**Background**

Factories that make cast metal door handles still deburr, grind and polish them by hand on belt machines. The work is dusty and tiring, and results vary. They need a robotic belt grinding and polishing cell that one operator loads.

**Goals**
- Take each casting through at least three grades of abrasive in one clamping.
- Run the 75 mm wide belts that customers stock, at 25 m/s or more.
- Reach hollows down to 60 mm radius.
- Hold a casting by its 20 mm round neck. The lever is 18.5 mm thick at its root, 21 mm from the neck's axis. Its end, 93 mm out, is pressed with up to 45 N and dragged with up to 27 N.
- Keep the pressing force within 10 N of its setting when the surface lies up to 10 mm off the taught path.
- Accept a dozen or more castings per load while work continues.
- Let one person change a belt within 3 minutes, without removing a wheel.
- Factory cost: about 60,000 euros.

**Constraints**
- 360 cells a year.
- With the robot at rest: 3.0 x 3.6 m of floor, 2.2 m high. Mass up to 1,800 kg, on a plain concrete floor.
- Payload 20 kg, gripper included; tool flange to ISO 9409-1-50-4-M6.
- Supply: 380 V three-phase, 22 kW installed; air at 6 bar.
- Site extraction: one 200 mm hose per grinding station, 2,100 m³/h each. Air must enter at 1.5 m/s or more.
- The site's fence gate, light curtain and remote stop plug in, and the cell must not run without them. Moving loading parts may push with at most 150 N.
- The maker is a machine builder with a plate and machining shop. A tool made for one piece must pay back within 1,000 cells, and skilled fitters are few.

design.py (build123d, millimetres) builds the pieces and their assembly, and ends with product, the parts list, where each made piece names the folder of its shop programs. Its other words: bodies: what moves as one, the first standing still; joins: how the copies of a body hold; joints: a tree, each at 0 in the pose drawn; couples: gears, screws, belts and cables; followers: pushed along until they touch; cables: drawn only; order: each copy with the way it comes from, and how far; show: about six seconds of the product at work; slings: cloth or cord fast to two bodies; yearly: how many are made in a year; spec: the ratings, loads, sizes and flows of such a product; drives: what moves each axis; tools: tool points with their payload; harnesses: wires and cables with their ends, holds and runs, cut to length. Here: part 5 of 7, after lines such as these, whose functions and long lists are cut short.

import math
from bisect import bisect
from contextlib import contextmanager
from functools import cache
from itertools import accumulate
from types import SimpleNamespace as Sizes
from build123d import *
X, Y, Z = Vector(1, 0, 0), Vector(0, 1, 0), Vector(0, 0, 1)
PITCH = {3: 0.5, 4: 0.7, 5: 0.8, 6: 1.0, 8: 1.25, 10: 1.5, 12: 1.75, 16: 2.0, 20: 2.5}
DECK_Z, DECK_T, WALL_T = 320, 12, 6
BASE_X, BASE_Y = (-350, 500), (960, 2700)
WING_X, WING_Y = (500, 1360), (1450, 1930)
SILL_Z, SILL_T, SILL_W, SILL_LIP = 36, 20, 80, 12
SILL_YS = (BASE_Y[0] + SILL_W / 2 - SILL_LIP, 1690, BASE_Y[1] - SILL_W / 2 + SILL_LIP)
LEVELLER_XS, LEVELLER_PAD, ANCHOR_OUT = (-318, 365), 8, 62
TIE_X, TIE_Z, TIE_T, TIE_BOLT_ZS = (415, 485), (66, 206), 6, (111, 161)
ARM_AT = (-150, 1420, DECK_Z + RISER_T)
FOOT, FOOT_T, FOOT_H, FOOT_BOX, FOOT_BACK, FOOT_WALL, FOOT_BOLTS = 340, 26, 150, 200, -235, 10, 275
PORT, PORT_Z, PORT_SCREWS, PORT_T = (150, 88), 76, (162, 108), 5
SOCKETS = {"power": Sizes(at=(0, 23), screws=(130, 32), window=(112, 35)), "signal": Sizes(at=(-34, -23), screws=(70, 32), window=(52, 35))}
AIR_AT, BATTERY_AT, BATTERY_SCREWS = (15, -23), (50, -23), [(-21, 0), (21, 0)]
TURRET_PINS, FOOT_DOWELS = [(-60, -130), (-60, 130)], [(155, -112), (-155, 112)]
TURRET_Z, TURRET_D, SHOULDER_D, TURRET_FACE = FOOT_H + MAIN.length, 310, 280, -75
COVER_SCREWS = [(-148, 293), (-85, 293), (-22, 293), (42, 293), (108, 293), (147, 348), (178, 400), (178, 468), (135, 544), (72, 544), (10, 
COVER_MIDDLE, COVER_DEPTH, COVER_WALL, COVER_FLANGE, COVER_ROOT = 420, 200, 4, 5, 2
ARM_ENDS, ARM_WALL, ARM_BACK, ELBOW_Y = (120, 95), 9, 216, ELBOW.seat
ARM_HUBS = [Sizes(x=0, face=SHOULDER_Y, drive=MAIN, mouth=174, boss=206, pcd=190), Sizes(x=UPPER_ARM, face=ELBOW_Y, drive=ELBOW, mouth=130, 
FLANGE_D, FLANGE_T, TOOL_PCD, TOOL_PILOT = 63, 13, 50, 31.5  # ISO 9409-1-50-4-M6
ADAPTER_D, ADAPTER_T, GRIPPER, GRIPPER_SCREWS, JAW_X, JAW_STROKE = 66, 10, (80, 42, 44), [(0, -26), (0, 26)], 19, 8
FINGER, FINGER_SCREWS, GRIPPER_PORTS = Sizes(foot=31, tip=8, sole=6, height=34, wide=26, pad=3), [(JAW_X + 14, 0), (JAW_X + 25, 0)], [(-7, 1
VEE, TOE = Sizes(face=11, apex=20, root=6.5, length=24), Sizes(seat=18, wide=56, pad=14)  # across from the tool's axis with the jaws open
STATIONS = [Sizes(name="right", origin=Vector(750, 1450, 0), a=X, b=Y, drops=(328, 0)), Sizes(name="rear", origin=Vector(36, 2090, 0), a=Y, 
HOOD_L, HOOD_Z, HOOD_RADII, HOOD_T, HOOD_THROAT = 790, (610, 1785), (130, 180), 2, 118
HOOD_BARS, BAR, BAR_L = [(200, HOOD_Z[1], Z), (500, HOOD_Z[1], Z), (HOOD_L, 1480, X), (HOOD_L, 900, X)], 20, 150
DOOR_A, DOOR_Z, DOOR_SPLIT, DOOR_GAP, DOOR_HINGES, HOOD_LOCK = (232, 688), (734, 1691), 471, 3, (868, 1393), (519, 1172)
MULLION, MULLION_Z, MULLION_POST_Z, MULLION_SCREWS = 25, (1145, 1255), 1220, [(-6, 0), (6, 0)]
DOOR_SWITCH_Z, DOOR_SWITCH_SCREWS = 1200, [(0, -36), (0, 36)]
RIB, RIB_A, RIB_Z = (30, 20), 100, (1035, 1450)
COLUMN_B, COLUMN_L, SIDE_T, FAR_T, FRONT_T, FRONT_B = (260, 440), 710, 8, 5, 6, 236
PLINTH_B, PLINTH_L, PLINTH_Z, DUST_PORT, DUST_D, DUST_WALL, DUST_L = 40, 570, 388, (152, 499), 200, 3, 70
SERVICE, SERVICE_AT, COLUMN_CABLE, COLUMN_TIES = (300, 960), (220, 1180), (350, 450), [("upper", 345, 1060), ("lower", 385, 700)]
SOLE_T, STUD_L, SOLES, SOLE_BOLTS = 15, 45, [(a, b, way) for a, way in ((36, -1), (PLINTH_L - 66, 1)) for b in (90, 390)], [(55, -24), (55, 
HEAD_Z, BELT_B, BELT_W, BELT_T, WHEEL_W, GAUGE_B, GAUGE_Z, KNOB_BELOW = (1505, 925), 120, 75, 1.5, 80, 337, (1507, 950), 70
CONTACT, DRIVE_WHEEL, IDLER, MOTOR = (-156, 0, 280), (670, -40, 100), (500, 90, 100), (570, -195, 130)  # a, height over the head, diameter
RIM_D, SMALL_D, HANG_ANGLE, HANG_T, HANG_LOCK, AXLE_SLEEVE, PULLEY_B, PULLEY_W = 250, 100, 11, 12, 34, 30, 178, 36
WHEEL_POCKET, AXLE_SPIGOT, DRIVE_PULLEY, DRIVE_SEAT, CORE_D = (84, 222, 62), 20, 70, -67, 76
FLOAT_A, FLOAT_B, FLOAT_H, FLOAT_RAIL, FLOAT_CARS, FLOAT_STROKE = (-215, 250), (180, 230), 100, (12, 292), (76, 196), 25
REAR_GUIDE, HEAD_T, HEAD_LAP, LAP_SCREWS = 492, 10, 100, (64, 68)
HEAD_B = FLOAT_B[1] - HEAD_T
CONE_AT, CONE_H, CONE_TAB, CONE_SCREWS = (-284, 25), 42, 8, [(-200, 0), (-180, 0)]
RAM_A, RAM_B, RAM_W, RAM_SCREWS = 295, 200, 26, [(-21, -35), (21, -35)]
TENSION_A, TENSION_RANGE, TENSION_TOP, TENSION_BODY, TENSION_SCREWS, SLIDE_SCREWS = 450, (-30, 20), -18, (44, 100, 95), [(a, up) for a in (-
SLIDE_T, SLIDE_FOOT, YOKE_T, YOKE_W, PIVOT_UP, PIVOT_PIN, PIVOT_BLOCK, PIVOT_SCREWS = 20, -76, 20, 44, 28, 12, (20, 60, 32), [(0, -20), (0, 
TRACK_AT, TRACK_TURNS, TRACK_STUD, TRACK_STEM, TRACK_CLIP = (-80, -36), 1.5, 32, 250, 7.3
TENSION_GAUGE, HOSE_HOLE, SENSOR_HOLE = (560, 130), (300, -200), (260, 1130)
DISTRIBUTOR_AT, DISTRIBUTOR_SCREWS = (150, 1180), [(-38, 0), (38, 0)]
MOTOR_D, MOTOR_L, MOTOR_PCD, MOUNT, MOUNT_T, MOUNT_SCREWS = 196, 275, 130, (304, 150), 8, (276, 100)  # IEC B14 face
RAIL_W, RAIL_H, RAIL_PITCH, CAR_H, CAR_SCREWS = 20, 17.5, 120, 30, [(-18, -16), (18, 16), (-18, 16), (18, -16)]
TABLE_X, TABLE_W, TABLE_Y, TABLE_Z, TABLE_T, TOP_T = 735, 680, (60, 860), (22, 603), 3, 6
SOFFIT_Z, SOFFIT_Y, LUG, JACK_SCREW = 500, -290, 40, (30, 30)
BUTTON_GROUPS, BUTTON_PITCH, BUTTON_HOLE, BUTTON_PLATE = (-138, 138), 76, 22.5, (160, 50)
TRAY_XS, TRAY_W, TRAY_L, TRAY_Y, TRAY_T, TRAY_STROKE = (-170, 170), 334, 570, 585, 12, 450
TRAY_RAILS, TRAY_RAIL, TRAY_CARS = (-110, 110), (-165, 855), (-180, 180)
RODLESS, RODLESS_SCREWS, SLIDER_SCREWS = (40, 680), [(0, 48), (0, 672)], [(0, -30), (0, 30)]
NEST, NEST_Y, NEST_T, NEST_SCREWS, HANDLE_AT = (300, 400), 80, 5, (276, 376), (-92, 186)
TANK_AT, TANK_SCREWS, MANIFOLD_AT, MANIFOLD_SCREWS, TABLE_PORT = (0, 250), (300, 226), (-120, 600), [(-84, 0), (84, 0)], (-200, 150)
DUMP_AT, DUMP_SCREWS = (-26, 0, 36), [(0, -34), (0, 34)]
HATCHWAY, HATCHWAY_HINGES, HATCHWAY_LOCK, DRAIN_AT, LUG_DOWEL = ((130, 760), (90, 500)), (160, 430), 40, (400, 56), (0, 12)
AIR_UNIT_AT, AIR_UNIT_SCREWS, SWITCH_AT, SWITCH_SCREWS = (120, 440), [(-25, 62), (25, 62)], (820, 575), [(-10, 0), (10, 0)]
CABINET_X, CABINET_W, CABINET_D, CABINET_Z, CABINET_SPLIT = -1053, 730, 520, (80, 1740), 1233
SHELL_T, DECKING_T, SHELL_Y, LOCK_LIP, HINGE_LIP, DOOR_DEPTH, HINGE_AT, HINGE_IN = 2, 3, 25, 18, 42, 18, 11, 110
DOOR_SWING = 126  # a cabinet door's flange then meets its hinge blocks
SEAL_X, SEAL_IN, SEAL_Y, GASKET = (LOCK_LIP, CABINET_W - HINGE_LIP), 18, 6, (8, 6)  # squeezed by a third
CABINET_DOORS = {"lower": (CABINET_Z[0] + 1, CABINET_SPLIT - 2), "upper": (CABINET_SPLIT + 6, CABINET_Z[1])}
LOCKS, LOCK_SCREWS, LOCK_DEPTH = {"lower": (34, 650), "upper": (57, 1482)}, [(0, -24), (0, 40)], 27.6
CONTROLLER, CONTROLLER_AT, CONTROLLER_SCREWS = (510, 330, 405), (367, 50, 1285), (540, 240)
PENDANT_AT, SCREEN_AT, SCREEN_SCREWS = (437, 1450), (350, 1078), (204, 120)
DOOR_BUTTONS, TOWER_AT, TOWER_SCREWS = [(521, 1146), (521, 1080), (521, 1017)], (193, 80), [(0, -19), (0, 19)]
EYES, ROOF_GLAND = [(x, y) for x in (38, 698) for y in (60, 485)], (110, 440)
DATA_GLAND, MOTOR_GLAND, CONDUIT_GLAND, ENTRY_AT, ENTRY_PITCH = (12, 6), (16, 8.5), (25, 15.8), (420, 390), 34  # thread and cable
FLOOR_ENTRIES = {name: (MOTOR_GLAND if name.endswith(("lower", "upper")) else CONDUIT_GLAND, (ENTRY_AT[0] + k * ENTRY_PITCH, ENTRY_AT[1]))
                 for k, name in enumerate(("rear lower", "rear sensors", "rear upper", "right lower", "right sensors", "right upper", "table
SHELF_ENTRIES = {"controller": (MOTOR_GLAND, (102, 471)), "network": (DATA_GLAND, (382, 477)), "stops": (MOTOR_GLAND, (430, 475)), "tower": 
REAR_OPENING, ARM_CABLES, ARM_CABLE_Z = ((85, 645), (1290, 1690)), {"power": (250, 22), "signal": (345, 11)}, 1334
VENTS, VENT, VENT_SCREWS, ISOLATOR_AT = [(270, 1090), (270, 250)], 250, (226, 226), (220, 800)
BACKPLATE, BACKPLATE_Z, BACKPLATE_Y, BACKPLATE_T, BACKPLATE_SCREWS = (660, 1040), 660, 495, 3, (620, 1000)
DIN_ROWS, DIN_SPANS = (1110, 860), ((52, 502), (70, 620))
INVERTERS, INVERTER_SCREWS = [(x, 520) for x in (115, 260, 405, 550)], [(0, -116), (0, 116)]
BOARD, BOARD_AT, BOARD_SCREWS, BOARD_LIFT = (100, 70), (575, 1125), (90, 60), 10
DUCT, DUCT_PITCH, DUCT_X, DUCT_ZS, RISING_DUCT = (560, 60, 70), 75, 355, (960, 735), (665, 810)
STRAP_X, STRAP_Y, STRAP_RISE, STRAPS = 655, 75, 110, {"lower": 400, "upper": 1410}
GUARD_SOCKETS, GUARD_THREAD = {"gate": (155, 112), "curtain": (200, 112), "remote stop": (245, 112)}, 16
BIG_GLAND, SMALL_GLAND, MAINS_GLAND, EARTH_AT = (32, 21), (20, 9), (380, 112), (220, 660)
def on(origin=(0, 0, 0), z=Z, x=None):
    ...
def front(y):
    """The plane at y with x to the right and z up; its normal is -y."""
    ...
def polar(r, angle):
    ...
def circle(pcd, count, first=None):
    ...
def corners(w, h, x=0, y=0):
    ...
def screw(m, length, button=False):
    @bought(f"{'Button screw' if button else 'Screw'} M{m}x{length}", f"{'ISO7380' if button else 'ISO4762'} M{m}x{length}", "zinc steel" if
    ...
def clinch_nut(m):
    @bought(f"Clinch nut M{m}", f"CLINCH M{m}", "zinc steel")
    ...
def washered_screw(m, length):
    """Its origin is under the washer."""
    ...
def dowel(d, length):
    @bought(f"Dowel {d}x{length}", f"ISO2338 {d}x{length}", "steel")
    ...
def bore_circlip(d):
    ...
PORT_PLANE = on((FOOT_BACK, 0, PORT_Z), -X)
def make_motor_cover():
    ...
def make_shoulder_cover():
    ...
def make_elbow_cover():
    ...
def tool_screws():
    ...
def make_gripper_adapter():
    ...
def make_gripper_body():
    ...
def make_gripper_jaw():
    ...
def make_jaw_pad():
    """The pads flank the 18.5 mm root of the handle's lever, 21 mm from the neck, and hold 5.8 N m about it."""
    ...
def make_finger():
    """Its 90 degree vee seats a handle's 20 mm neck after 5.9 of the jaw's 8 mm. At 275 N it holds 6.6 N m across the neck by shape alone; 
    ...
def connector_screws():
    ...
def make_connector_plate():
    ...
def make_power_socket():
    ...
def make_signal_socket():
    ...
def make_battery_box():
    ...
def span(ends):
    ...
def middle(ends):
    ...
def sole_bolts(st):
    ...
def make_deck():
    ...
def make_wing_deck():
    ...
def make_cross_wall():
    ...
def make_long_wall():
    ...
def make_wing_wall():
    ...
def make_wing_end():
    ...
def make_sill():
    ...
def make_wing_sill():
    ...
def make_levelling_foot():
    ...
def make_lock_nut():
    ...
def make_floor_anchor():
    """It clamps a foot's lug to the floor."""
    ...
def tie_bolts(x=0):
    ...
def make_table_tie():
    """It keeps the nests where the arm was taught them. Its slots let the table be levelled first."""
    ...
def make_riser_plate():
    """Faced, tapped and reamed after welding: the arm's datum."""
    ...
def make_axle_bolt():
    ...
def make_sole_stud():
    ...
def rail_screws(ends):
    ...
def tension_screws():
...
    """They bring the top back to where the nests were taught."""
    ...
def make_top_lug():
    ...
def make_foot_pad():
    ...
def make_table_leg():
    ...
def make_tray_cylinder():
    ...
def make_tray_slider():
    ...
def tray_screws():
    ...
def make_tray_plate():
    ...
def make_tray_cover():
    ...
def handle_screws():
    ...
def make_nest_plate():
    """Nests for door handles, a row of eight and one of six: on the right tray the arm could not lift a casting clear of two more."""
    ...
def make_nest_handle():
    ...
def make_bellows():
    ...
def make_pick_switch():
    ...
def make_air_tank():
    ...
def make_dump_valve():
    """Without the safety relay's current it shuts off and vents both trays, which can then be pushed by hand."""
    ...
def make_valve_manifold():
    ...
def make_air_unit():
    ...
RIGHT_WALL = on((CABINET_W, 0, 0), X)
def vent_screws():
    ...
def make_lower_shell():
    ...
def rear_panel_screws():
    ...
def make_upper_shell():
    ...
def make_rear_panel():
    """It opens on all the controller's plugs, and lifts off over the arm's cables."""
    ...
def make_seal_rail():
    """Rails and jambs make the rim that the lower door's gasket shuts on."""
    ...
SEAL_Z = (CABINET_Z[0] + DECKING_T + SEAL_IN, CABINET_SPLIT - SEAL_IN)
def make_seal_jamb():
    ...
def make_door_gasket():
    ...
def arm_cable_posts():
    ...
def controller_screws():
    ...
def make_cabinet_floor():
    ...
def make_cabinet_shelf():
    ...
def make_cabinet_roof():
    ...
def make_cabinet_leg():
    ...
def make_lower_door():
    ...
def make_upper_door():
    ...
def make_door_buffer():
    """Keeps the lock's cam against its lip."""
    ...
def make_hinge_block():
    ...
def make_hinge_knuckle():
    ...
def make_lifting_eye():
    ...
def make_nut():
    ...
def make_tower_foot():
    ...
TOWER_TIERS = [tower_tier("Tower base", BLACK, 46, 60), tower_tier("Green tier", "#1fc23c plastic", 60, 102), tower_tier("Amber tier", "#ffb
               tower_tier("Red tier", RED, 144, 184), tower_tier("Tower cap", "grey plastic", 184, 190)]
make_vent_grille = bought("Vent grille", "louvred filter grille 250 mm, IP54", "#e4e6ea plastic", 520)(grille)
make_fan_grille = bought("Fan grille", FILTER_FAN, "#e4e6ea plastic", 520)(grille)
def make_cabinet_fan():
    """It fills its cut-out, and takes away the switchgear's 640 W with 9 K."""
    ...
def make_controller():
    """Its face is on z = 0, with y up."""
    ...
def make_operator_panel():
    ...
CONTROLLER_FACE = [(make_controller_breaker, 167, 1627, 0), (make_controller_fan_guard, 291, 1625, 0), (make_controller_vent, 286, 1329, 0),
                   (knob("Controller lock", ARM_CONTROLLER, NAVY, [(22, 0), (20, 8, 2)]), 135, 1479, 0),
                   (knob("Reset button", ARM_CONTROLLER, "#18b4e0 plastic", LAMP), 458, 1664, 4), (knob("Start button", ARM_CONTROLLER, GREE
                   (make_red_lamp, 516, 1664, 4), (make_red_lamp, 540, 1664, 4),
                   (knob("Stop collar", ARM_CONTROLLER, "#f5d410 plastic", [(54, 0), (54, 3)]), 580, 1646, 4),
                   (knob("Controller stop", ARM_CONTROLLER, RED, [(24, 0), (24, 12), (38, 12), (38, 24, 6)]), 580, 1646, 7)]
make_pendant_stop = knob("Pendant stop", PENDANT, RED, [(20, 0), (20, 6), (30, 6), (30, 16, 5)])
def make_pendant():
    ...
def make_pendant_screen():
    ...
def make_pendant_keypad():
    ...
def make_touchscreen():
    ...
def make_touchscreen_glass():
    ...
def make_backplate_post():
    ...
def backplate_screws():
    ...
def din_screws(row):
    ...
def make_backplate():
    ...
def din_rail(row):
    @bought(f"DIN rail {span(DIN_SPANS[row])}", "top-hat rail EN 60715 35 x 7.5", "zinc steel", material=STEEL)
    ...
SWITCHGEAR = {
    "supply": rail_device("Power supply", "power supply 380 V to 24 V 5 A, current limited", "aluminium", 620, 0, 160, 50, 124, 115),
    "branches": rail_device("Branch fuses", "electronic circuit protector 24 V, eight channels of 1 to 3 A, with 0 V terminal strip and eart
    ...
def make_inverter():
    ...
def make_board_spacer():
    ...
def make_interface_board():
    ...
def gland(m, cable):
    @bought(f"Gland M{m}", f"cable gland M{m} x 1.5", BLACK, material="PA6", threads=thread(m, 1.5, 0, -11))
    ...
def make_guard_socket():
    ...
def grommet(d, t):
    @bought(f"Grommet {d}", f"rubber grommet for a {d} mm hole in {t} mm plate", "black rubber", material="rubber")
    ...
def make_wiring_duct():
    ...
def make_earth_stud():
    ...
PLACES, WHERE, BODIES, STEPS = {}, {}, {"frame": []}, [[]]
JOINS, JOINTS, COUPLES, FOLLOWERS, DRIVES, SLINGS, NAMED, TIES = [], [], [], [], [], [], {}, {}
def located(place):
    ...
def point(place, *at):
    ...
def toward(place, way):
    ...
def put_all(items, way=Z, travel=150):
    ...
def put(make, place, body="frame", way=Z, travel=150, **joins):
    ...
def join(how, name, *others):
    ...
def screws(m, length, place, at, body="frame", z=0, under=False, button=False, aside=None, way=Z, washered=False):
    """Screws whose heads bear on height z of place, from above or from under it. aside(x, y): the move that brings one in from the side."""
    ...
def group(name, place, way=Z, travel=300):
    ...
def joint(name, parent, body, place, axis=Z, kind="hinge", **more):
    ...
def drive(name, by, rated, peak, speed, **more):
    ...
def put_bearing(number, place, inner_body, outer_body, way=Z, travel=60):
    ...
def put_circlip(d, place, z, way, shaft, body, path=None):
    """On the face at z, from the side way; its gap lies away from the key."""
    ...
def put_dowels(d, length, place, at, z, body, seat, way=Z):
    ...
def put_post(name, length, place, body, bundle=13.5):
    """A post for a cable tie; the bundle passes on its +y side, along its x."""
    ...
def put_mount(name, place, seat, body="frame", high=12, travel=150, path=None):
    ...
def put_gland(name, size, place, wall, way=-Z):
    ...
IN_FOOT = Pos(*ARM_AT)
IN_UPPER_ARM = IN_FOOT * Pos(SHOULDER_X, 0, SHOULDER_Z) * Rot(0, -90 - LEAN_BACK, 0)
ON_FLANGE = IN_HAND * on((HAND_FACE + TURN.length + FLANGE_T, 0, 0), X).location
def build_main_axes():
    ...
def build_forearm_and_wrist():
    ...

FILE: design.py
def close_arm():
    cover, port = IN_FOOT * front(TURRET_FACE).location, IN_FOOT * PORT_PLANE.location
    put(make_connector_plate, port)
    screws(5, 12, port, corners(*PORT_SCREWS), z=PORT_T)
    for make, at in ((make_signal_socket, SOCKETS["signal"].at), (make_battery_box, BATTERY_AT), (make_power_socket, SOCKETS["power"].at)):
        put(make, port * Pos(*at, PORT_T))
    screws(4, 8, port, connector_screws(), z=PORT_T + 4)
    put(make_motor_cover, cover * Pos(0, COVER_MIDDLE), "turret", travel=250)
    screws(6, 16, cover, COVER_SCREWS, "turret", COVER_FLANGE, washered=True)
    for hub, make in zip(ARM_HUBS, (make_shoulder_cover, make_elbow_cover)):
        place = IN_UPPER_ARM * on((hub.x, ARM_BACK, 0), Y).location
        put(make, place, "upper arm")
        screws(5, 12, place, circle(hub.pcd, 6), "upper arm", 3, button=True)


def build_gripper():
    put(dowel(6, 12), ON_FLANGE * Pos(TOOL_PCD / 2, 0, -6), "flange", press="Tool flange-1")
    put(make_gripper_adapter, ON_FLANGE, "flange")
    screws(6, 12, ON_FLANGE, tool_screws(), "flange", ADAPTER_T - 6.5)
    seat = ON_FLANGE * Pos(0, 0, ADAPTER_T)
    jaws = {"left jaw": seat, "right jaw": seat * Rot(0, 0, 180)}
    body, *slides = put_all([(make_gripper_body, seat, "flange"), *[(make_gripper_jaw, place, name) for name, place in jaws.items()]])
    screws(5, 16, seat, GRIPPER_SCREWS, "flange", 7, way=[Z * 120])
    for (name, place), slide in zip(jaws.items(), slides):
        with group(f"{name} finger", place):
            finger = put(make_finger, place * Pos(0, 0, GRIPPER[2] + 1), name)
            for side in (-1, 1):
                put(make_jaw_pad, WHERE[finger] * on((TOE.seat - FINGER.pad, side * (TOE.wide - TOE.pad) / 2, middle((VEE.length, FINGER.height))), X).location, name, -Z, glue=finger)
        screws(5, 12, place, FINGER_SCREWS, name, GRIPPER[2] + 1 + FINGER.sole, way=[Z * 100])
        joint(name, "flange", name, place * Pos(20, 0, GRIPPER[2] - 4), -X, "slide", range=[0, JAW_STROKE])
        drive(name, [body, slide], 275, 275, 100)


def build_arm():
    with group("arm", IN_FOOT, travel=1600):
        build_main_axes()
        build_forearm_and_wrist()
        close_arm()
    screws(16, 45, IN_FOOT, corners(FOOT_BOLTS, FOOT_BOLTS), z=FOOT_T, aside=Vector, washered=True)
    put_dowels(10, 40, IN_FOOT, FOOT_DOWELS, -16, "frame", "Riser plate-1")
    build_gripper()


def put_from(make, place, way, body="frame", travel=150, **joins):
    """As put, with the way in the product's frame."""
    back = located(place).inverse()
    return put(make, place, body, [toward(back, move) for move in way] if isinstance(way, list) else toward(back, way), travel, **joins)


def build_base():
    top, low = SILL_Z + SILL_T, DECK_Z - DECK_T
    seats = [(make_sill, Pos(0, y, SILL_Z)) for y in SILL_YS] + [(make_wing_sill, Pos(WING_X[1] - SILL_W / 2 + SILL_LIP, 0, SILL_Z) * Rot(0, 0, 90))]
    with group("base", Pos()):
        long = [put(make_long_wall, on((BASE_X[0], BASE_Y[0], top), X))]
        cross = [put_from(make_cross_wall, on((BASE_X[0] + WALL_T, y, top), -Y), X, weld=long) for y in (BASE_Y[0] + WALL_T, ARM_AT[1] - FOOT / 2, ARM_AT[1] + FOOT / 2, BASE_Y[1])]
        long.append(put(make_long_wall, on((BASE_X[1] - WALL_T, BASE_Y[0], top), X), weld=cross))
        wing = [put_from(make_wing_wall, on((WING_X[0], y, top), -Y), X, weld=long[1]) for y in (WING_Y[0] + WALL_T, WING_Y[1])]
        wing.append(put(make_wing_end, on((WING_X[1] - WALL_T, WING_Y[0], top), X), weld=list(wing)))
        for make, place in seats:
            put(make, place, way=-Z, weld=long if make is make_sill else wing)
        deck = put(make_deck, Pos(0, 0, low), weld=long + cross)
        put(make_wing_deck, Pos(0, 0, low), weld=wing)
        put(make_riser_plate, Pos(*ARM_AT[:2], DECK_Z), weld=deck)
        NAMED["base side stud"] = put(make_earth_stud, on((BASE_X[0], BASE_Y[0] + 70, 200), -X), weld=long[0])
        NAMED["base front stud"] = put(make_earth_stud, on((BASE_X[1] - 30, BASE_Y[0], 270), -Y), weld=cross[0])
        put(make_table_tie, Pos(), way=-Y, weld=cross[0])
        make_sill(), make_wing_sill()
        feet = [place * Pos(hole.at.X, 0, -SILL_Z) for make, place in seats for hole in make.holes]
        feet = [foot * Rot(0, 0, turn) for foot, turn in zip(feet, (-90, -90, 180, 180, 90, 90, -90, -90))]
        for k, foot in enumerate(feet, 1):
            with group(f"levelling foot {k}", foot, -Z, 80):
                put(make_levelling_foot, foot)
                put(make_lock_nut, foot * Pos(0, 0, SILL_Z - 10))
    for foot in feet[:3] + feet[4:]:  # the fourth stands under the middle of the base, out of a drill's reach
        put(make_floor_anchor, foot * Pos(ANCHOR_OUT, 0), travel=120)


def along(st, v):
    return st.a * v.X + st.b * v.Y + Z * v.Z


def spot(st, a, b, z, out=-Y, x=X):
    """A place on a station for a piece that is symmetric about its own xz plane."""
    return on(st.origin + along(st, Vector(a, b, z)), along(st, out), along(st, x)).location


def lay(st, a, b, z, t, out=-Y, x=X):
    """A place on a station for a flat or folded piece of thickness t, which the left-hand build turns over."""
    if st.a.cross(st.b).Z > 0:
        return spot(st, a, b, z, out, x)
    return spot(st, *(Vector(a, b, z) + out * t), -out, x)


def station_screws(st, m, length, b, places, body="frame", out=-Y, button=False, travel=None, washered=False):
    return put_all([(washered_screw(m, length) if washered else screw(m, length, button), spot(st, a, b, z, out), body) for a, z in places], Z, travel or length + 5)


def put_lock(door, place, cam, path=None, t=SHELL_T):
    """A quarter-turn lock on the door's face. cam: its maker and its turn about z, in degrees. path: the way of what goes on behind the door."""
    body, behind = f"{door} lock", place * Rot(180, 0, 0)
    way = [toward(behind.inverse(), move) for move in path] if path else Z
    case, spindle = put_all([(make_lock_body, place, door), (make_lock_spindle, place, body)])
    screws(4, 8, place, LOCK_SCREWS, door, -t, under=True, way=way)
    put_from(cam[0], place * Pos(0, 0, -LOCK_DEPTH - 3) * Rot(0, 0, cam[1]), path or toward(behind, Z), body)
    screws(5, 10, place, [(0, 0)], body, -LOCK_DEPTH - 3, under=True, button=True, way=way)
    joint(body, door, body, place, range=[0, 90], holds_by=[case, spindle])


def put_panel_device(make, back, place, t, body="frame", travel=40):
    put(make, place, body)
    return put(back, place * Pos(0, 0, -t), body, -Z, travel)

def build_column(st):
    near, far = COLUMN_B
    put_all([(make_sole_stud, Pos(x, y, DECK_Z), "frame") for x, y in sole_bolts(st)], Z, 20)
    with group(f"{st.name} column", Pos()):
        floor = put_from(make_plinth_floor, lay(st, 0, 0, PLINTH_Z - SIDE_T, SIDE_T, Z), Z)
        for a, b, way in SOLES:
            leg = put(make_column_leg, spot(st, a, b, DECK_Z + SOLE_T, Z), way=-Z, weld=floor)
            put(make_sole, spot(st, a, b, DECK_Z, Z, X * way), way=-Z, weld=leg)
        side = put_from(make_column_side, lay(st, 0, near + SIDE_T, 0, SIDE_T), Z, weld=floor)
        face = put_from(make_column_front, lay(st, 0, 0, 0, FRONT_T, X, Y), -st.a, weld=[floor, side])
        back = put_from(make_column_back, lay(st, 0, far - FAR_T, 0, far - near - SIDE_T - FAR_T), st.b, travel=300, weld=side)
        put_from(make_column_far_side, lay(st, 0, far, 0, FAR_T), st.b, weld=[floor, face, back])
        rear = put_from(make_plinth_back, lay(st, PLINTH_L - FRONT_T, 0, 0, FRONT_T, X, Y), st.a, travel=300, weld=floor)
        put_from(make_plinth_side, lay(st, 0, PLINTH_B + FAR_T, 0, FAR_T), -st.b, weld=[floor, face, rear])
        put_from(make_spark_baffle, lay(st, 110, 0, 0, FAR_T, X, Y), Z, travel=300, weld=floor)
        put(make_dust_spigot, spot(st, PLINTH_L, *DUST_PORT, X, Y), weld=rear)
        put_from(make_column_rib, spot(st, RIB_A, near - RIB[1] / 2, RIB_Z[0], Z), -st.b, weld=side)
        for a, z, out in HOOD_BARS:
            put(make_hood_bar, spot(st, *(Vector(a, near, z) - out * HOOD_T), out, -Y), way=X, weld=side)
    for k, way in enumerate((-1, 1)):
        put_all([(make_nut, Pos(x, y, DECK_Z + SOLE_T), "frame") for x, y in sole_bolts(st)[4 * k:4 * k + 4]], [Z * (STUD_L - SOLE_T + 1), st.a * way * 40])
    for which, a, z in COLUMN_TIES:
        put_mount(f"{st.name} {which}", spot(st, a, near + SIDE_T, z, Y, Z), side, high=10.5, path=[st.b * 40, (Z - st.a) * 100, st.b * 300])
    put_mount(f"{st.name} riser", spot(st, SENSOR_HOLE[0], near + SIDE_T, SENSOR_HOLE[1] - 130, Y, Z), side, high=10.5)
    for which, (a, z), run in zip(("hood", "bypass"), hood_posts(), (X, Z)):
        put_post(f"{st.name} {which}", 30, spot(st, a, near, z, x=run * st.a.cross(st.b).Z), "frame", 9)
    put_from(make_dust_hatch, lay(st, 0, PLINTH_B, 0, HOOD_T), -st.b)
    station_screws(st, 5, 10, PLINTH_B - HOOD_T, hatch_screws(), button=True)
    for a, z in grommet_holes():
        put(grommet(30, SIDE_T), spot(st, a, near, z), snap=side)
    put(grommet(80, FRONT_T), spot(st, PLINTH_L, *COLUMN_CABLE, X, Y), snap=rear)


def put_wheel(name, make, tyre, place, carrier, axle, seat=-15):
    """A wheel on two bearings, with one circlip in its bore. It slides onto its axle by hand, and a second circlip holds it, under a cap."""
    with group(name, place):
        wheel = put(make, place, name)
        rim = put(tyre, place * Pos(0, 0, -WHEEL_W / 2), name, overmould=wheel)
        for z in (0, seat):
            if z == DRIVE_SEAT:
                put(make_bearing_spacer, place, name, -Z)
                put(make_inner_spacer, place, carrier, -Z)
            inner, outer = put_bearing("6205", place * Pos(0, 0, z), carrier, name, -Z, 120)
            join("press", outer, wheel)
        put(bore_circlip(52), place * Pos(0, 0, seat - 2.05), name, -Z, snap=wheel)
    put_circlip(25, place, 15, 1, axle, carrier)
    put(make_dust_cap, place * Pos(0, 0, WHEEL_W / 2), name, press=wheel)
    joint(name, carrier, name, place)
    return wheel, rim


def build_tensioner(st, name, z):
    """The guided cylinder and the idler's slide, with the yoke that tracks the belt. Gives the idler's axle and the yoke."""
    face, head, lift, tilt = FLOAT_B[1] - SLIDE_T, f"{name} float", f"{name} tension", f"{name} tracking"
    idler, side = (IDLER[0], z + IDLER[1]), spot(st, 0, 0, 0)
    jack, pivot = spot(st, TENSION_A, HEAD_B - TENSION_BODY[0] / 2, z + TENSION_TOP, Z, Y), spot(st, idler[0], face - PIVOT_OUT, idler[1] + PIVOT_UP, X, Y)
    NAMED[lift] = put_all([(make_tension_cylinder, jack, head), (make_tension_piston, jack, lift)], -X)
    station_screws(st, 6, 55, HEAD_B - TENSION_BODY[0], shifted((0, z), tension_screws()), head)
    with group(lift, side, -Z, 450):
        put_from(make_idler_slide, lay(st, idler[0], FLOAT_B[1], idler[1], SLIDE_T), Z, lift)
        with group(tilt, side):
            yoke = put_from(make_idler_yoke, lay(st, idler[0], FLOAT_B[0] + YOKE_T, idler[1], YOKE_T), Z, tilt)
            put_dowels(PIVOT_PIN, 80, pivot, [(0, 0)], -40, tilt, yoke)
            axle = put(make_wheel_axle, spot(st, idler[0], BELT_B, idler[1]), tilt)
            put(make_heavy_washer, spot(st, idler[0], FLOAT_B[0] + YOKE_T, idler[1], Y), tilt)
            station_screws(st, 12, 40, FLOAT_B[0] + YOKE_T + 6, [idler], tilt, Y)
        for a, height in pivot_places():
            put(make_pivot_block, spot(st, idler[0] + a, face, idler[1] + height), lift, X * math.copysign(1, a), 60)
        station_screws(st, 6, 30, FLOAT_B[1], shifted(idler, pivot_screws()), lift, Y)
    station_screws(st, 8, 35, FLOAT_B[1], shifted(idler, slide_screws()), lift, Y)
    joint(lift, head, lift, jack, Z, "slide", range=list(TENSION_RANGE))
    drive(lift, NAMED[lift], 220, 320, 100)
    joint(tilt, lift, tilt, pivot, Z * st.a.cross(st.b).Z, range=[-1.7, 1.7])
    return axle, yoke


def put_tracking_knob(st, name, z, yoke):
    knob, tip = f"{name} tracking knob", spot(st, IDLER[0] + TRACK_AT[0], FLOAT_B[0] + YOKE_T, z + IDLER[1] + TRACK_AT[1], Y)
    stud = put(make_tracking_knob, tip, knob, travel=TRACK_STEM + 20)
    put(make_knob_clip, tip * Pos(0, 0, TRACK_CLIP), knob, -X, 40, snap=stud)
    joint(knob, f"{name} tension", knob, tip * Pos(0, 0, SLIDE_T), kind="screw", pitch=PITCH[8], range=[-360 * TRACK_TURNS, 360 * TRACK_TURNS])
    FOLLOWERS.append({"joint": f"{name} tracking", "between": [yoke, stud], "toward": 1})


def put_belt_motor(st, name, z):
    """Gives the motor's pulley."""
    seat, head, spindle = spot(st, MOTOR[0], HEAD_B, z + MOTOR[1], x=Z), f"{name} float", f"{name} motor"
    with group(spindle, seat, travel=550):
        stator, rotor = put_all([(make_belt_motor, seat, head), (make_belt_motor_rotor, seat, spindle)])
        put(make_motor_bracket, seat * Rot(0, 0, 90), head)
        screws(8, 20, seat, circle(MOTOR_PCD, 4), head, MOUNT_T)
        pulley = put(make_motor_pulley, seat * Pos(0, 0, HEAD_B - PULLEY_B - PULLEY_W / 2), spindle, press=rotor)
    station_screws(st, 8, 20, HEAD_B - MOUNT_T, corners(*MOUNT_SCREWS, MOTOR[0], z + MOTOR[1]), head, washered=True)
    joint(spindle, head, spindle, seat)
    drive(spindle, [stator, rotor], 13, 30, 17400)
    NAMED[name] = stator
    return pulley


def build_head(st, name, z, drop):
    """The whole head is built aside, and floats on two rails in line; the second is clocked from the first."""
    wall, slide, spindle, ram = COLUMN_B[0], f"{name} float", f"{name} motor", spot(st, RAM_A, RAM_B, z, -X, Y)
    up = lambda places: [(a, z + height) for a, height, *_ in places]
    wheel_at = lambda wheel: spot(st, wheel[0], BELT_B, z + wheel[1])

    for start in (0, REAR_GUIDE):
        put_all([(make_float_rail, spot(st, start, wall, z), "frame"), *[(make_carriage, spot(st, start + a, wall, z), slide) for a in FLOAT_CARS]])
        station_screws(st, 5, 16, wall - 9, shifted((start, z), rail_screws(FLOAT_RAIL)))
    joint(slide, "frame", slide, ram, -Z, "slide", range=[0, FLOAT_STROKE])
    with group(slide, spot(st, 0, 0, 0), travel=550):
        put(make_float_arm, spot(st, 0, FLOAT_B[1], z), slide)
        put_from(make_head_plate, lay(st, 0, FLOAT_B[1], z, HEAD_T), st.b, slide)
        station_screws(st, 10, 30, FLOAT_B[1], up(lap_screws()), slide, Y)
        axles = {"contact": put(make_wheel_axle, wheel_at(CONTACT), slide)}
        behind = FLOAT_B[1] + HANG_T * bool(drop)
        if drop:
            a, height = polar(1, -90 - HANG_ANGLE)
            put(make_hanging_arm, spot(st, CONTACT[0], behind, z, x=Vector(a, 0, height)), slide, -Z)
            station_screws(st, 12, 35, behind, up([hanging(HANG_LOCK)]), slide, Y)
            axles["small"] = put(make_small_wheel_axle, wheel_at(hanging(drop)), slide)
            (a, height), = up([hanging(drop)])
            put(make_axle_sleeve, spot(st, a, behind, height, Y), slide)
            station_screws(st, 12, 60, behind + AXLE_SLEEVE, [(a, height)], slide, Y)
        station_screws(st, 12, 75 if drop else 60, behind, up([CONTACT]), slide, Y)
        pulley = put_belt_motor(st, name, z)
        axles["idler"], yoke = build_tensioner(st, name, z)
        axles["drive"] = put(make_drive_axle, wheel_at(DRIVE_WHEEL), slide)
        nut_side = spot(st, DRIVE_WHEEL[0], FLOAT_B[1], z + DRIVE_WHEEL[1], Y)
        put(make_heavy_washer, nut_side, slide, travel=300)
        put(make_axle_bolt, nut_side * Pos(0, 0, 6), slide, travel=300)
    station_screws(st, 5, 50, FLOAT_B[0] + 6, up(float_screws()), slide)
    station_screws(st, 5, 16, HEAD_B, shifted((REAR_GUIDE, z), float_screws()), slide)
    NAMED[slide] = put_all([(make_float_cylinder, ram, "frame"), (make_float_piston, ram, slide)], [Z * -15, X * -300])
    drive(slide, NAMED[slide], 80, 120, 100)
    station_screws(st, 6, 16, wall - 8, up([(RAM_A - a, height) for height, a in RAM_SCREWS]), travel=300)
    put_tracking_knob(st, name, z, yoke)

    core, driver = put_wheel(f"{name} drive wheel", make_drive_wheel, make_drive_tyre, wheel_at(DRIVE_WHEEL), slide, axles["drive"], DRIVE_SEAT)
    driven = {"contact": (make_contact_wheel, make_tyre, wheel_at(CONTACT), slide), "idler": (make_small_wheel, make_small_tyre, wheel_at(IDLER), f"{name} tracking")}
    if drop:
        driven["small"] = (make_small_wheel, make_small_tyre, wheel_at(hanging(drop)), slide)
    rims = {f"{name} {which} wheel": put_wheel(f"{name} {which} wheel", *wheel, axles[which])[1] for which, wheel in driven.items()}
    band = put_from(make_drive_belt, lay(st, 0, PULLEY_B + 12.5, z, 25), -st.b, slide)
    STEPS[-1][-1] = {"put": [band], "in_place": "wound"}  # it is endless, and is slipped on while the motor is slid in
    abrasive = put_from(abrasive_belt(drop), lay(st, 0, BELT_B + BELT_W / 2, z, BELT_W), -st.b, slide)
    COUPLES.append({"follows": f"{name} drive wheel", "drive": spindle, "between": [core, pulley], "belt": band})
    for wheel, rim in rims.items():
        COUPLES.append({"follows": wheel, "drive": f"{name} drive wheel", "between": [rim, driver], "belt": abrasive})


def build_hood(st):
    with group(f"{st.name} mullion", spot(st, 0, 0, 0)):
        post = put(make_mullion_post, spot(st, DOOR_SPLIT, COLUMN_B[0], MULLION_POST_Z))
        put_from(make_mullion, spot(st, DOOR_SPLIT, HOOD_T + MULLION / 2, 0, Z), -st.b, weld=post)
    station_screws(st, 6, 20, COLUMN_B[0] + SIDE_T, mullion_screws(), out=Y, travel=250)
    switches = {which: spot(st, DOOR_SPLIT + out.X * MULLION / 2, HOOD_T + MULLION / 2, DOOR_SWITCH_Z, out, Y) for which, out in (("front", -X), ("back", X))}
    for which, seat in switches.items():
        NAMED[f"{st.name} {which} switch"] = put(make_door_switch, seat, way=-X)
        screws(4, 25, seat, DOOR_SWITCH_SCREWS, z=18)
    with group(f"{st.name} hood", spot(st, 0, 0, 0)):
        rim = put_from(make_hood_rim, lay(st, 0, COLUMN_B[0], 0, COLUMN_B[0] - HOOD_T), Z)
        sheet = lay(st, 0, HOOD_T, 0, HOOD_T)
        face = put_from(make_hood_face, sheet, -st.b, weld=rim)
        for which, make, a, side in (("front", make_front_door, DOOR_A[0] + DOOR_GAP / 2, 1), ("back", make_back_door, DOOR_A[1] - DOOR_GAP / 2, -1)):
            body = f"{st.name} {which} door"
            door = put_from(make, sheet, -st.b, body)
            put(make_door_tongue, switches[which], body, X, 300, weld=door)
            for z in DOOR_HINGES:
                hinge = spot(st, a, 0, z, x=X * side)
                leaf, flap = put_all([(make_hinge_leaf, hinge, "frame"), (make_hinge_flap, hinge, body)])
                join("weld", leaf, face)
                join("weld", flap, door)
            joint(body, "frame", body, hinge * Pos(0, 0, 5.5), -Y, range=[0, 150], holds_by="hand", **({"after": {f"{body} lock": 90}} if side < 0 else {}))
        put_from(make_hood_liner, lay(st, 0, HOOD_T + 1, 0, 1), st.b, travel=300, weld=face)
    lock = on(spot(st, HOOD_LOCK[0], 0, HOOD_LOCK[1]).position, -st.b, Z.cross(-st.b)).location
    put_lock(body, lock, (make_long_cam, 180 * (toward(lock, X).dot(st.a) > 0)), [st.b * 35, Z * -25, st.a * -1000])
    for a, z, out in HOOD_BARS:
        screws(6, 12, spot(st, a, (COLUMN_B[0] + HOOD_T) / 2, z, out, Y), [(0, 0)], button=True)


def put_air_panel(name, place, t, way):
    """A gauge at place and its regulator under it. way: the moves of what goes on behind the panel."""
    gauge, knob = put(make_gauge, place), place * Pos(-KNOB_BELOW, 0)
    put_from(make_panel_nut, place * Pos(0, 0, -t), way)
    NAMED[f"{name} panel"] = gauge, put_from(make_regulator, knob * Pos(0, 0, -t), way)
    put(make_regulator_nut, knob)


def build_station(st):
    build_column(st)
    for which, z, gauge_z in zip(("upper", "lower"), HEAD_Z, GAUGE_Z):
        put_air_panel(f"{st.name} {which} float", spot(st, 0, GAUGE_B, gauge_z, -X, Z), FRONT_T, [st.a * SERVICE_AT[0], st.b * 200])
        put_air_panel(f"{st.name} {which} tension", spot(st, TENSION_GAUGE[0], COLUMN_B[1], z + TENSION_GAUGE[1], Y, Z), FAR_T, [st.b * -50, st.a * (SERVICE_AT[0] - TENSION_GAUGE[0]), st.b * 200])
    seat = spot(st, DISTRIBUTOR_AT[0], COLUMN_B[0] + SIDE_T, DISTRIBUTOR_AT[1], Y, X * -st.a.cross(st.b).Z)
    NAMED[f"{st.name} distributor"] = put(make_air_distributor, seat, travel=250)
    screws(5, 10, seat, DISTRIBUTOR_SCREWS, z=4)
    for which, z, drop in zip(("upper", "lower"), HEAD_Z, st.drops):
        build_head(st, f"{st.name} {which}", z, drop)
    build_hood(st)


def close_station(st):
    put_from(make_service_cover, lay(st, 0, COLUMN_B[1] + HOOD_T, 0, HOOD_T), st.b)
    station_screws(st, 5, 10, COLUMN_B[1] + HOOD_T, service_screws(), out=Y, button=True)


def put_teach_cone():
    st, body, under = STATIONS[1], "rear upper float", HEAD_Z[0] - FLOAT_H / 2 - CONE_TAB
    cone = spot(st, CONE_AT[0], middle(FLOAT_B) + CONE_AT[1], under - CONE_H, Z)
    put_from(make_cone_tab, lay(st, 0, middle(FLOAT_B), under, CONE_TAB, Z), -st.a, body)
    screws(8, 20, spot(st, 0, middle(FLOAT_B), under, Z), CONE_SCREWS, body, under=True)
    put(make_teach_cone, cone, body, -Z, 30)
    screws(8, 50, cone, [(0, 0)], body, under=True)


IN_TABLE, IN_CABINET = Pos(TABLE_X, 0, 0), Pos(CABINET_X, 0, 0)


def build_tray(name, x):
    bed = IN_TABLE * Pos(x, 0, RAIL_Z)
    for side in TRAY_RAILS:
        rail = bed * Pos(side, 0, 0) * Rot(0, 0, 90)
        put_all([(make_tray_rail, rail, "frame"), *[(make_carriage, rail * Pos(TRAY_Y + y, 0, 0), name) for y in TRAY_CARS]])
        screws(5, 16, rail, rail_screws(TRAY_RAIL), z=9)  # on bare metal; the first is set to a straightedge, the second clocked from it
    drive(name, put_all([(make_tray_cylinder, bed, "frame"), (make_tray_slider, bed * Pos(0, TRAY_Y, 0), name)]), 98, 98, 300)  # at 2 bar, so that it does not crush a hand
    screws(5, 16, bed, RODLESS_SCREWS, z=9)
    tray = bed * Pos(0, TRAY_Y, CAR_H)
    put(make_tray_plate, tray, name)
    screws(5, 12, tray, tray_screws(), name, TRAY_T - 6)
    cover = put(make_tray_cover, tray * Pos(0, 0, TRAY_T + 2) * Rot(180, 0, 0), name, -Z)
    nest = tray * Pos(0, NEST_Y, TRAY_T + 2)
    put(make_nest_plate, nest, name)
    screws(6, 16, nest, corners(*NEST_SCREWS), name, NEST_T, button=True)
    SLINGS.append([put(make_bellows, bed, glue=["Table top-1", cover]), "frame", name])  # held by self-adhesive hook-and-loop tape
    joint(name, "frame", name, tray, -Y, "slide", range=[0, TRAY_STROKE])
    return nest


def hang_table_door(side):
    body, wall = "table door", IN_TABLE * on((TABLE_W / 2, 0, 0), X).location
    door = put(make_table_door, wall * Pos(0, 0, -TABLE_T), body)
    for z in HATCHWAY_HINGES:
        hinge = wall * Pos(HATCHWAY[0][1] - DOOR_GAP / 2, z) * Rot(0, 0, 180)
        leaf, flap = put_all([(make_hinge_leaf, hinge, "frame"), (make_hinge_flap, hinge, body)])
        join("weld", leaf, side)
        join("weld", flap, door)
    joint(body, "frame", body, hinge * Pos(0, 0, 5.5), -Y, range=[0, 150], holds_by="hand", after={f"{body} lock": 90})
    put_lock(body, wall * Pos(*TABLE_LOCK), (make_long_cam, 180), t=TABLE_T)
    put_panel_device(make_drain_cock, make_panel_nut, wall * Pos(*DRAIN_AT), TABLE_T)


def build_table():
    base, fascia_place = IN_TABLE * Pos(0, 0, TABLE_Z[0]), IN_TABLE * FASCIA_PLANE.location
    with group("table", Pos(), -Y):
        floor = put(make_table_floor, base)
        feet = [IN_TABLE * Pos(x, y, 0) * Rot(0, 0, turn) for (x, y), turn in zip(corners(TABLE_W - 40, span(TABLE_Y) - 40, 0, middle(TABLE_Y)), (180, 270, 0, 90))]
        for corner in feet:
            put(make_foot_pad, corner, way=-Z, weld=put(make_table_leg, corner * Pos(-10, -10, 10), way=-Z, weld=floor))
        for corner in feet:
            put(make_nut, corner * Pos(*JACK_SCREW, 10))
            screws(12, 60, corner, [JACK_SCREW], z=60)  # its tip stands on the floor, and levels the table
        sides = [put(make, IN_TABLE * on((x, 0, 0), X).location, way=way, weld=floor) for make, x, way in ((make_table_side, -TABLE_W / 2, -Z), (make_table_door_side, TABLE_IN, Z))]
        put(make_door_keeper, IN_TABLE * Pos(TABLE_IN, HATCHWAY[0][0], TABLE_LOCK[1] - 4), way=-X, weld=sides[1])
        hang_table_door(sides[1])
        apron = put(make_table_front, IN_TABLE, way=-Y, travel=500, weld=sides)
        back = put(make_table_back, IN_TABLE * front(TABLE_Y[1]).location, way=-Z, weld=sides)
        put(make_fascia, IN_TABLE, way=-Y, weld=sides)
        NAMED["table stud"] = put(make_earth_stud, IN_TABLE * on((-300, TABLE_Y[1], 290), Y).location, weld=back)
        for x, y in TOP_SCREWS:
            put(make_top_lug, IN_TABLE * Pos(x, y, TABLE_Z[1] - 8), weld=sides[x > 0])
        put(grommet(90, TABLE_T), IN_TABLE * on((TABLE_PORT[0], TABLE_Y[1], TABLE_PORT[1]), Y).location, snap=back)
        put_mount("table", base * Pos(TABLE_PORT[0] - 70, 680, TOP_T) * Rot(0, 0, 90), floor, travel=700)
        put_mount("soffit", IN_TABLE * Pos(TABLE_PORT[0] - 70, -100, SOFFIT_Z + 2) * Rot(0, 0, 90), apron)
        put(make_air_tank, base * Pos(*TANK_AT, TOP_T), travel=700)
        screws(6, 12, base, corners(*TANK_SCREWS, *TANK_AT), z=TOP_T + 5)
        manifold = base * Pos(*MANIFOLD_AT, TOP_T)
        with group("valves", manifold, travel=700):
            put(make_valve_manifold, manifold)
            put(make_dump_valve, manifold * Pos(*DUMP_AT))
            screws(4, 12, manifold * Pos(*DUMP_AT), DUMP_SCREWS, z=5)
        screws(5, 16, base, shifted(MANIFOLD_AT, MANIFOLD_SCREWS), z=TOP_T + 9)
        for x in BUTTON_GROUPS:
            buttons, fixings = button_plate_holes(x)
            put(make_button_plate, fascia_place * Pos(x, 0, 0))
            screws(3, 8, fascia_place, fixings, z=2, button=True)
            for at, make in zip(buttons, (make_green_button, make_black_button)):
                put(make, fascia_place * Pos(*at, 2))
                NAMED[f"button at {at[0]:.0f}"] = put_from(make_contact_block, fascia_place * Pos(*at, -2), [toward(fascia_place, Z * -12), Y * 100, Z * 200])
    for x, z in tie_bolts():
        screws(12, 30, front(TABLE_Y[1] - TABLE_T), [(x, z)], washered=True)
        put_from(make_nut, on((x, TABLE_Y[1] + TIE_T, z), Y), [Y * 25, X * -100])
    switch, unit = IN_TABLE * on((TABLE_W / 2, *SWITCH_AT), X).location, IN_TABLE * on((AIR_UNIT_AT[0], TABLE_Y[1], AIR_UNIT_AT[1]), Y, -X).location
    put(make_pick_switch, switch)
    screws(4, 8, switch, SWITCH_SCREWS, z=4)
    put(make_air_unit, unit)
    screws(5, 10, unit, AIR_UNIT_SCREWS, z=4)


def close_table():
    top = put(make_table_top, IN_TABLE * Pos(0, 0, TABLE_Z[1]))
    for x in TRAY_XS:
        put(grommet(40, TOP_T), IN_TABLE * Pos(x, RODLESS[1] + 70, RAIL_Z), snap=top)
    put_dowels(6, 12, IN_TABLE, top_dowels(), RAIL_Z - 12, "frame", top)
    screws(6, 12, IN_TABLE, TOP_SCREWS, z=RAIL_Z, button=True)
    nests = [build_tray(name, x) for name, x in zip(("left tray", "right tray"), TRAY_XS)]
    put(make_nest_handle, nests[0] * Pos(*HANDLE_AT, NEST_T), "left tray")
    screws(4, 8, nests[0], handle_screws(), "left tray", NEST_T + 4)


def cabinet_front(x, z, y=0):
    return IN_CABINET * front(y).location * Pos(x, z)


def hinge_places(which):
    low, high = CABINET_DOORS[which]
    return [IN_CABINET * Pos(CABINET_W - HINGE_AT, HINGE_AT, z) for z in (low + HINGE_IN, high - HINGE_IN)]


def build_cabinet_door(which, make, shell, cam):
    body = f"{which} door"
    with group(body, Pos(), [X * 13, Y * -300]):
        door = put(make, IN_CABINET * on((CABINET_W / 2, 0, middle(CABINET_DOORS[which])), Y).location, body)
        for hinge in hinge_places(which):
            fixed, knuckle = put_all([(make_hinge_block, hinge, "frame"), (make_hinge_knuckle, hinge, body)], Y)
            join("weld", fixed, shell)  # welded before the shell is painted, and the door hung by its pins
            join("weld", knuckle, door)
        joint(body, "frame", body, hinge, range=[0, DOOR_SWING], holds_by="hand", after={f"{body} lock": 90})
        NAMED[f"{body} stud"] = put(make_earth_stud, IN_CABINET * on((STRAP_X, SHELL_T, STRAPS[which]), Y).location, body, weld=door)
        if which == "upper":
            for side in (-1, 1):
                put(make_door_buffer, IN_CABINET * on((12, SHELL_T, LOCKS[which][1] + side * 150), Y).location, body, glue=door)
        put_lock(body, cabinet_front(*LOCKS[which]), (cam, 180))
        if which == "lower":
            put(make_door_gasket, IN_CABINET * on((middle(SEAL_X), SHELL_T, middle(SEAL_Z)), Y).location, body, glue=door)
            screen = cabinet_front(*SCREEN_AT)
            put_all([(make_touchscreen, screen, body), (make_touchscreen_glass, screen * Pos(0, 0, 8), body)])
            screws(4, 8, screen, corners(*SCREEN_SCREWS), body, -SHELL_T, under=True)
            for name, at, head in zip(("start", "reset", "stop"), DOOR_BUTTONS, (make_green_button, make_black_button, make_stop_button)):
                NAMED[name] = put_panel_device(head, make_stop_contact_block if name == "stop" else make_contact_block, cabinet_front(*at), SHELL_T, body)
            put_mount("door", IN_CABINET * on((620, SHELL_T, 900), Y, Z).location, door, body)


def build_backplate():
    face = cabinet_front(0, 0, BACKPLATE_Y)
    with group("backplate", face, [Z * 300, X * -12, Z * 400]):
        backplate = put(make_backplate, face * Pos(0, 0, -BACKPLATE_T))
        rails = {}
        for row, z in enumerate(DIN_ROWS):
            rails[z] = put(din_rail(row), face * Pos(0, z))
            screws(5, 10, face, din_screws(row), z=1, button=True)
        for place in (*[Pos(DUCT_X, z) for z in DUCT_ZS], Pos(*RISING_DUCT) * Rot(0, 0, 90)):
            put(make_wiring_duct, face * place, glue=backplate)
        for unit in SWITCHGEAR.values():
            unit.copy = put(unit.make, face * Pos(unit.x, unit.z), snap=rails[unit.z])
        for at in INVERTERS:
            put(make_inverter, face * Pos(*at))
            screws(5, 10, face, shifted(at, INVERTER_SCREWS), z=4)
        put_all([(make_board_spacer, face * Pos(*at), "frame") for at in corners(*BOARD_SCREWS, *BOARD_AT)])
        put(make_interface_board, face * Pos(*BOARD_AT, BOARD_LIFT))
        screws(3, 8, face, corners(*BOARD_SCREWS, *BOARD_AT), z=BOARD_LIFT + 1.6, button=True)
    screws(8, 16, face, backplate_screws())

def build_cabinet():
    roof, wall = IN_CABINET * Pos(0, 0, CABINET_Z[1]), IN_CABINET * RIGHT_WALL.location
    with group("cabinet", Pos()):
        floor = put(make_cabinet_floor, IN_CABINET * Pos(0, 0, CABINET_Z[0]))
        for (x, y), turn in zip(corners(CABINET_W - 8, CABINET_D - SHELL_Y - 8, CABINET_W / 2, (CABINET_D + SHELL_Y) / 2), (180, 270, 0, 90)):
            corner = IN_CABINET * Pos(x, y, 0) * Rot(0, 0, turn)
            put(make_foot_pad, corner * Pos(-20, -20, 0), way=-Z, weld=put(make_cabinet_leg, corner * Pos(0, 0, 10), way=-Z, weld=floor))
        lower = put(make_lower_shell, IN_CABINET, weld=floor)
        for at in backplate_screws():
            put(make_backplate_post, cabinet_front(*at, CABINET_D - SHELL_T), weld=lower)
        NAMED["main earth"] = put(make_earth_stud, wall * Pos(*EARTH_AT, -SHELL_T) * Rot(180, 0, 0), weld=lower)
        NAMED["cabinet stud"] = put(make_earth_stud, IN_CABINET * on((660, CABINET_D, 200), Y).location, weld=lower)
        shelf = put(make_cabinet_shelf, IN_CABINET * Pos(0, 0, CABINET_SPLIT), weld=lower)
        rails = [put(make_seal_rail, IN_CABINET * Pos(middle(SEAL_X), 0, z) * Rot(0, turn, 0), way=-Y, weld=sheet) for z, turn, sheet in ((CABINET_Z[0] + DECKING_T, 0, floor), (CABINET_SPLIT, 180, shelf))]
        for x in (SEAL_X[0], SEAL_X[1] - SHELL_T):
            put(make_seal_jamb, IN_CABINET * on((x, 0, 0), X).location, way=-X, weld=[lower, *rails])
        upper = put(make_upper_shell, IN_CABINET, weld=shelf)
        for (which, z), shell in zip(STRAPS.items(), (lower, upper)):
            NAMED[f"{which} jamb stud"] = put(make_earth_stud, IN_CABINET * on((CABINET_W - SHELL_T, STRAP_Y, z + STRAP_RISE), -X).location, weld=shell)
        put(make_cabinet_roof, roof * Pos(0, 0, -DECKING_T), weld=upper)
    for at in vent_screws():
        put(clinch_nut(4), wall * Pos(*at, -SHELL_T) * Rot(180, 0, 0), press=lower)
    for at in rear_panel_screws():
        put(clinch_nut(4), cabinet_front(*at, CABINET_D - SHELL_T), press=upper)
    for at in controller_screws() + arm_cable_posts():
        put(clinch_nut(6), IN_CABINET * Pos(*at, CABINET_SPLIT) * Rot(180, 0, 0), press=shelf)
    for entries, z in ((FLOOR_ENTRIES, CABINET_Z[0]), (SHELF_ENTRIES, CABINET_SPLIT)):
        for name, (size, at) in entries.items():
            put_gland(f"{name} entry", size, IN_CABINET * Pos(*at, z + DECKING_T), DECKING_T)
    for (name, (_, d)), at in zip(ARM_CABLES.items(), arm_cable_posts()):
        put_post(f"arm {name}", 110, IN_CABINET * on((*at, CABINET_SPLIT + DECKING_T), Z, Y).location, "frame", d)
    put_all([(make_lifting_eye, roof * Pos(*at), "frame") for at in EYES])
    for at in EYES:
        put_from(make_nut, roof * Pos(*at, -DECKING_T) * Rot(180, 0, 0), [Z * -60, X * (CABINET_W / 2 - at[0]), Y * -600])
    put_gland("mains", BIG_GLAND, cabinet_front(*MAINS_GLAND, CABINET_D) * Rot(180, 0, 0), SHELL_T, [Z * -30, Y * -100, Z * -600])
    for name, at in GUARD_SOCKETS.items():
        seat = cabinet_front(*at, CABINET_D) * Rot(180, 0, 0)
        NAMED[f"{name} socket"] = put(make_guard_socket, seat)
        put(gland(*MOTOR_GLAND)[1], seat * Pos(0, 0, -SHELL_T), way=[Z * -30, Y * -100, Z * -600])
    put_mount("guards", IN_CABINET * Pos(GUARD_SOCKETS["curtain"][0], 380, CABINET_Z[0] + DECKING_T) * Rot(0, 0, 90), floor)
    put_gland("roof", SMALL_GLAND, roof * Pos(*ROOF_GLAND), DECKING_T)
    put_mount("jamb", IN_CABINET * on((CABINET_W - SHELL_T, 90, 1120), -X, Z).location, lower)
    put_all([(make, roof * Pos(*TOWER_AT), "frame") for make in (make_tower_foot, *TOWER_TIERS)])
    screws(4, 8, roof * Pos(*TOWER_AT), TOWER_SCREWS, z=4, aside=lambda x, y: Y * 3 * y)
    build_backplate()
    put(make_vent_grille, wall * Pos(*VENTS[0]))
    put_all([(make, wall * Pos(*VENTS[1]), "frame") for make in (make_fan_grille, make_cabinet_fan)])
    screws(4, 10, wall, vent_screws(), z=4)
    put_panel_device(make_isolator, make_isolator_switch, wall * Pos(*ISOLATOR_AT), SHELL_T, travel=80)

    x, y, z = CONTROLLER_AT
    put_all([(make_controller, cabinet_front(x, z, y), "frame"), (make_operator_panel, cabinet_front(x, z, y), "frame"),
             *[(make, cabinet_front(a, b, y - proud), "frame") for make, a, b, proud in CONTROLLER_FACE]], travel=500)
    screws(6, 12, IN_CABINET, controller_screws(), z=CABINET_SPLIT + DECKING_T + 4)
    hung = cabinet_front(*PENDANT_AT, y - 4)
    pendant, *_ = put_all([(make_pendant, hung, "frame"), (make_pendant_screen, hung * Pos(0, 0, 52), "frame"), (make_pendant_keypad, hung * Pos(0, 0, 52), "frame"),
                           (make_pendant_stop, hung * Pos(58, 134, 52), "frame")], [Y * 7, Z * 200])
    join("rests", pendant, "Operator panel-1")
    build_cabinet_door("lower", make_lower_door, lower, make_short_cam)
    build_cabinet_door("upper", make_upper_door, upper, make_long_cam)


def close_cabinet():
    back = cabinet_front(0, 0, CABINET_D + SHELL_T)
    put(make_rear_panel, back, way=Y, travel=500)
    screws(4, 8, back, rear_panel_screws(), under=True)



HARNESSES, HOSES = [], []
PHASES, EARTH = {"L1": "brown", "L2": "black", "L3": "grey"}, "green-yellow"
# Power inserts for 630 V. The earth contact leads and is bonded to the shell: the third place of an M23 5+PE, the seventh of an M17 6+PE
POWER_PINS = {"M23 6": Sizes(phases=(1, 2, 6), earth=3, brake=(4, 5)), "M17 7": Sizes(phases=(1, 2, 3), earth=7, brake=(4, 5))}
MAINS_PINS = (*POWER_PINS["M23 6"].phases, POWER_PINS["M23 6"].earth)
PLUG_REACH = {"M23": 64, "heavy-duty": 60, "M17": 52, "M12": 40, "M8": 30, "RJ45": 22, "ring": 11, "pluggable": 10, "ferrule": 5}


def terminal(copy, by, at, out, row=X, **more):
    """An end of a harness, in its copy's own frame."""
    place = WHERE[copy]
    return {"on": copy, "by": by, "at": point(place, *at), **{k: toward(place, v) if isinstance(v, Vector) else v for k, v in dict(out=out, row=row, **more).items()}}


def fitting(copy, at, out):
    return terminal(copy, "fitting", at, out, Y if abs(out.X) else X)


def way(place, *points):
    return [point(place, *p) for p in points]


def tied(*via):
    return {"via": list(via), "cover": "ties"}


def leaving(stop, target):
    """Where, and which way, the free length leaves an end or a hold."""
    if "along" in stop:
        return stop["at"], stop["along"] * math.copysign(1, stop["along"].dot(target - stop["at"]))
    reach, last = PLUG_REACH.get(stop["by"].split()[0], 0) * ("drawn" not in stop), stop.get("exit", stop["out"])
    return stop["at"] + (stop["out"] + last) * reach / 2, last


def cut_to_length(via, stops, taut, slack):
    """Writes in each free length: that of an easy curve through the points."""
    run, points = [via[0]], []
    for step in via[1:]:
        if not isinstance(step, str):
            points.append(step)
            continue
        line = [stops[run[-1]]["at"], *points, stops[step]["at"]]
        (start, out), (finish, back) = leaving(stops[run[-1]], line[1]), leaving(stops[step], line[-2])
        chords = [b - a for a, b in zip([start, *points], [*points, finish])]
        headings = [out, *(a / a.length ** 2 + b / b.length ** 2 for a, b in zip(chords, chords[1:])), -back]
        length = sum(c.length * (1 + sum(min(c.get_angle(h), 80) ** 2 for h in ends) / 200 ** 2) for c, *ends in zip(chords, headings, headings[1:]))
        run += [round(sum(c.length for c in chords) + 1 if taut else length + min(2, length / 80) + slack * (step == via[-1])), *points, step]
        points = []
    return run


def harness(name, ends, holds, runs, slack=0, **more):
    runs = [run if isinstance(run, dict) else {"via": run} for run in runs]
    holds = {step: TIES[step] for run in runs for step in run["via"] if isinstance(step, str) and step in TIES} | holds
    HARNESSES.append({"name": name, "ends": {key: {k: v for k, v in end.items() if "board" not in end or k in ("board", "ref")} for key, end in ends.items()}, "holds": holds,
                      "runs": [{**run, "via": cut_to_length(run["via"], ends | holds, "in" in run, slack)} for run in runs], **more})


def cable(kind, d, a, b, cores, first=1, pins=None):
    """cores: net, colour and amps, on pins in turn; at a they start from the first pin, at b they may have pins of their own."""
    return {"kind": kind, "d": d, "from": a, "to": b, "cores": [[net, str(first + k), str(pins[k] if pins else 1 + k), *rest] for k, (net, *rest) in enumerate(cores)]}


def lead(name, kind, d, a, *via, to, cores=(), pins=None, after="Air unit-1", slack=0, **more):
    """A harness of one cable or hose."""
    line = cable(kind, d, "a", "b", cores, pins=pins) if cores else {"kind": kind, "d": d, "from": "a", "to": "b", **more}
    harness(name, {"a": a, "b": to}, {}, [["a", *via, "b"]], slack, cables=[line], after=after)


def hose(name, a, *via, to):
    lead(name, "PU hose 6x4, spark resistant", 6, a, *via, to=to)
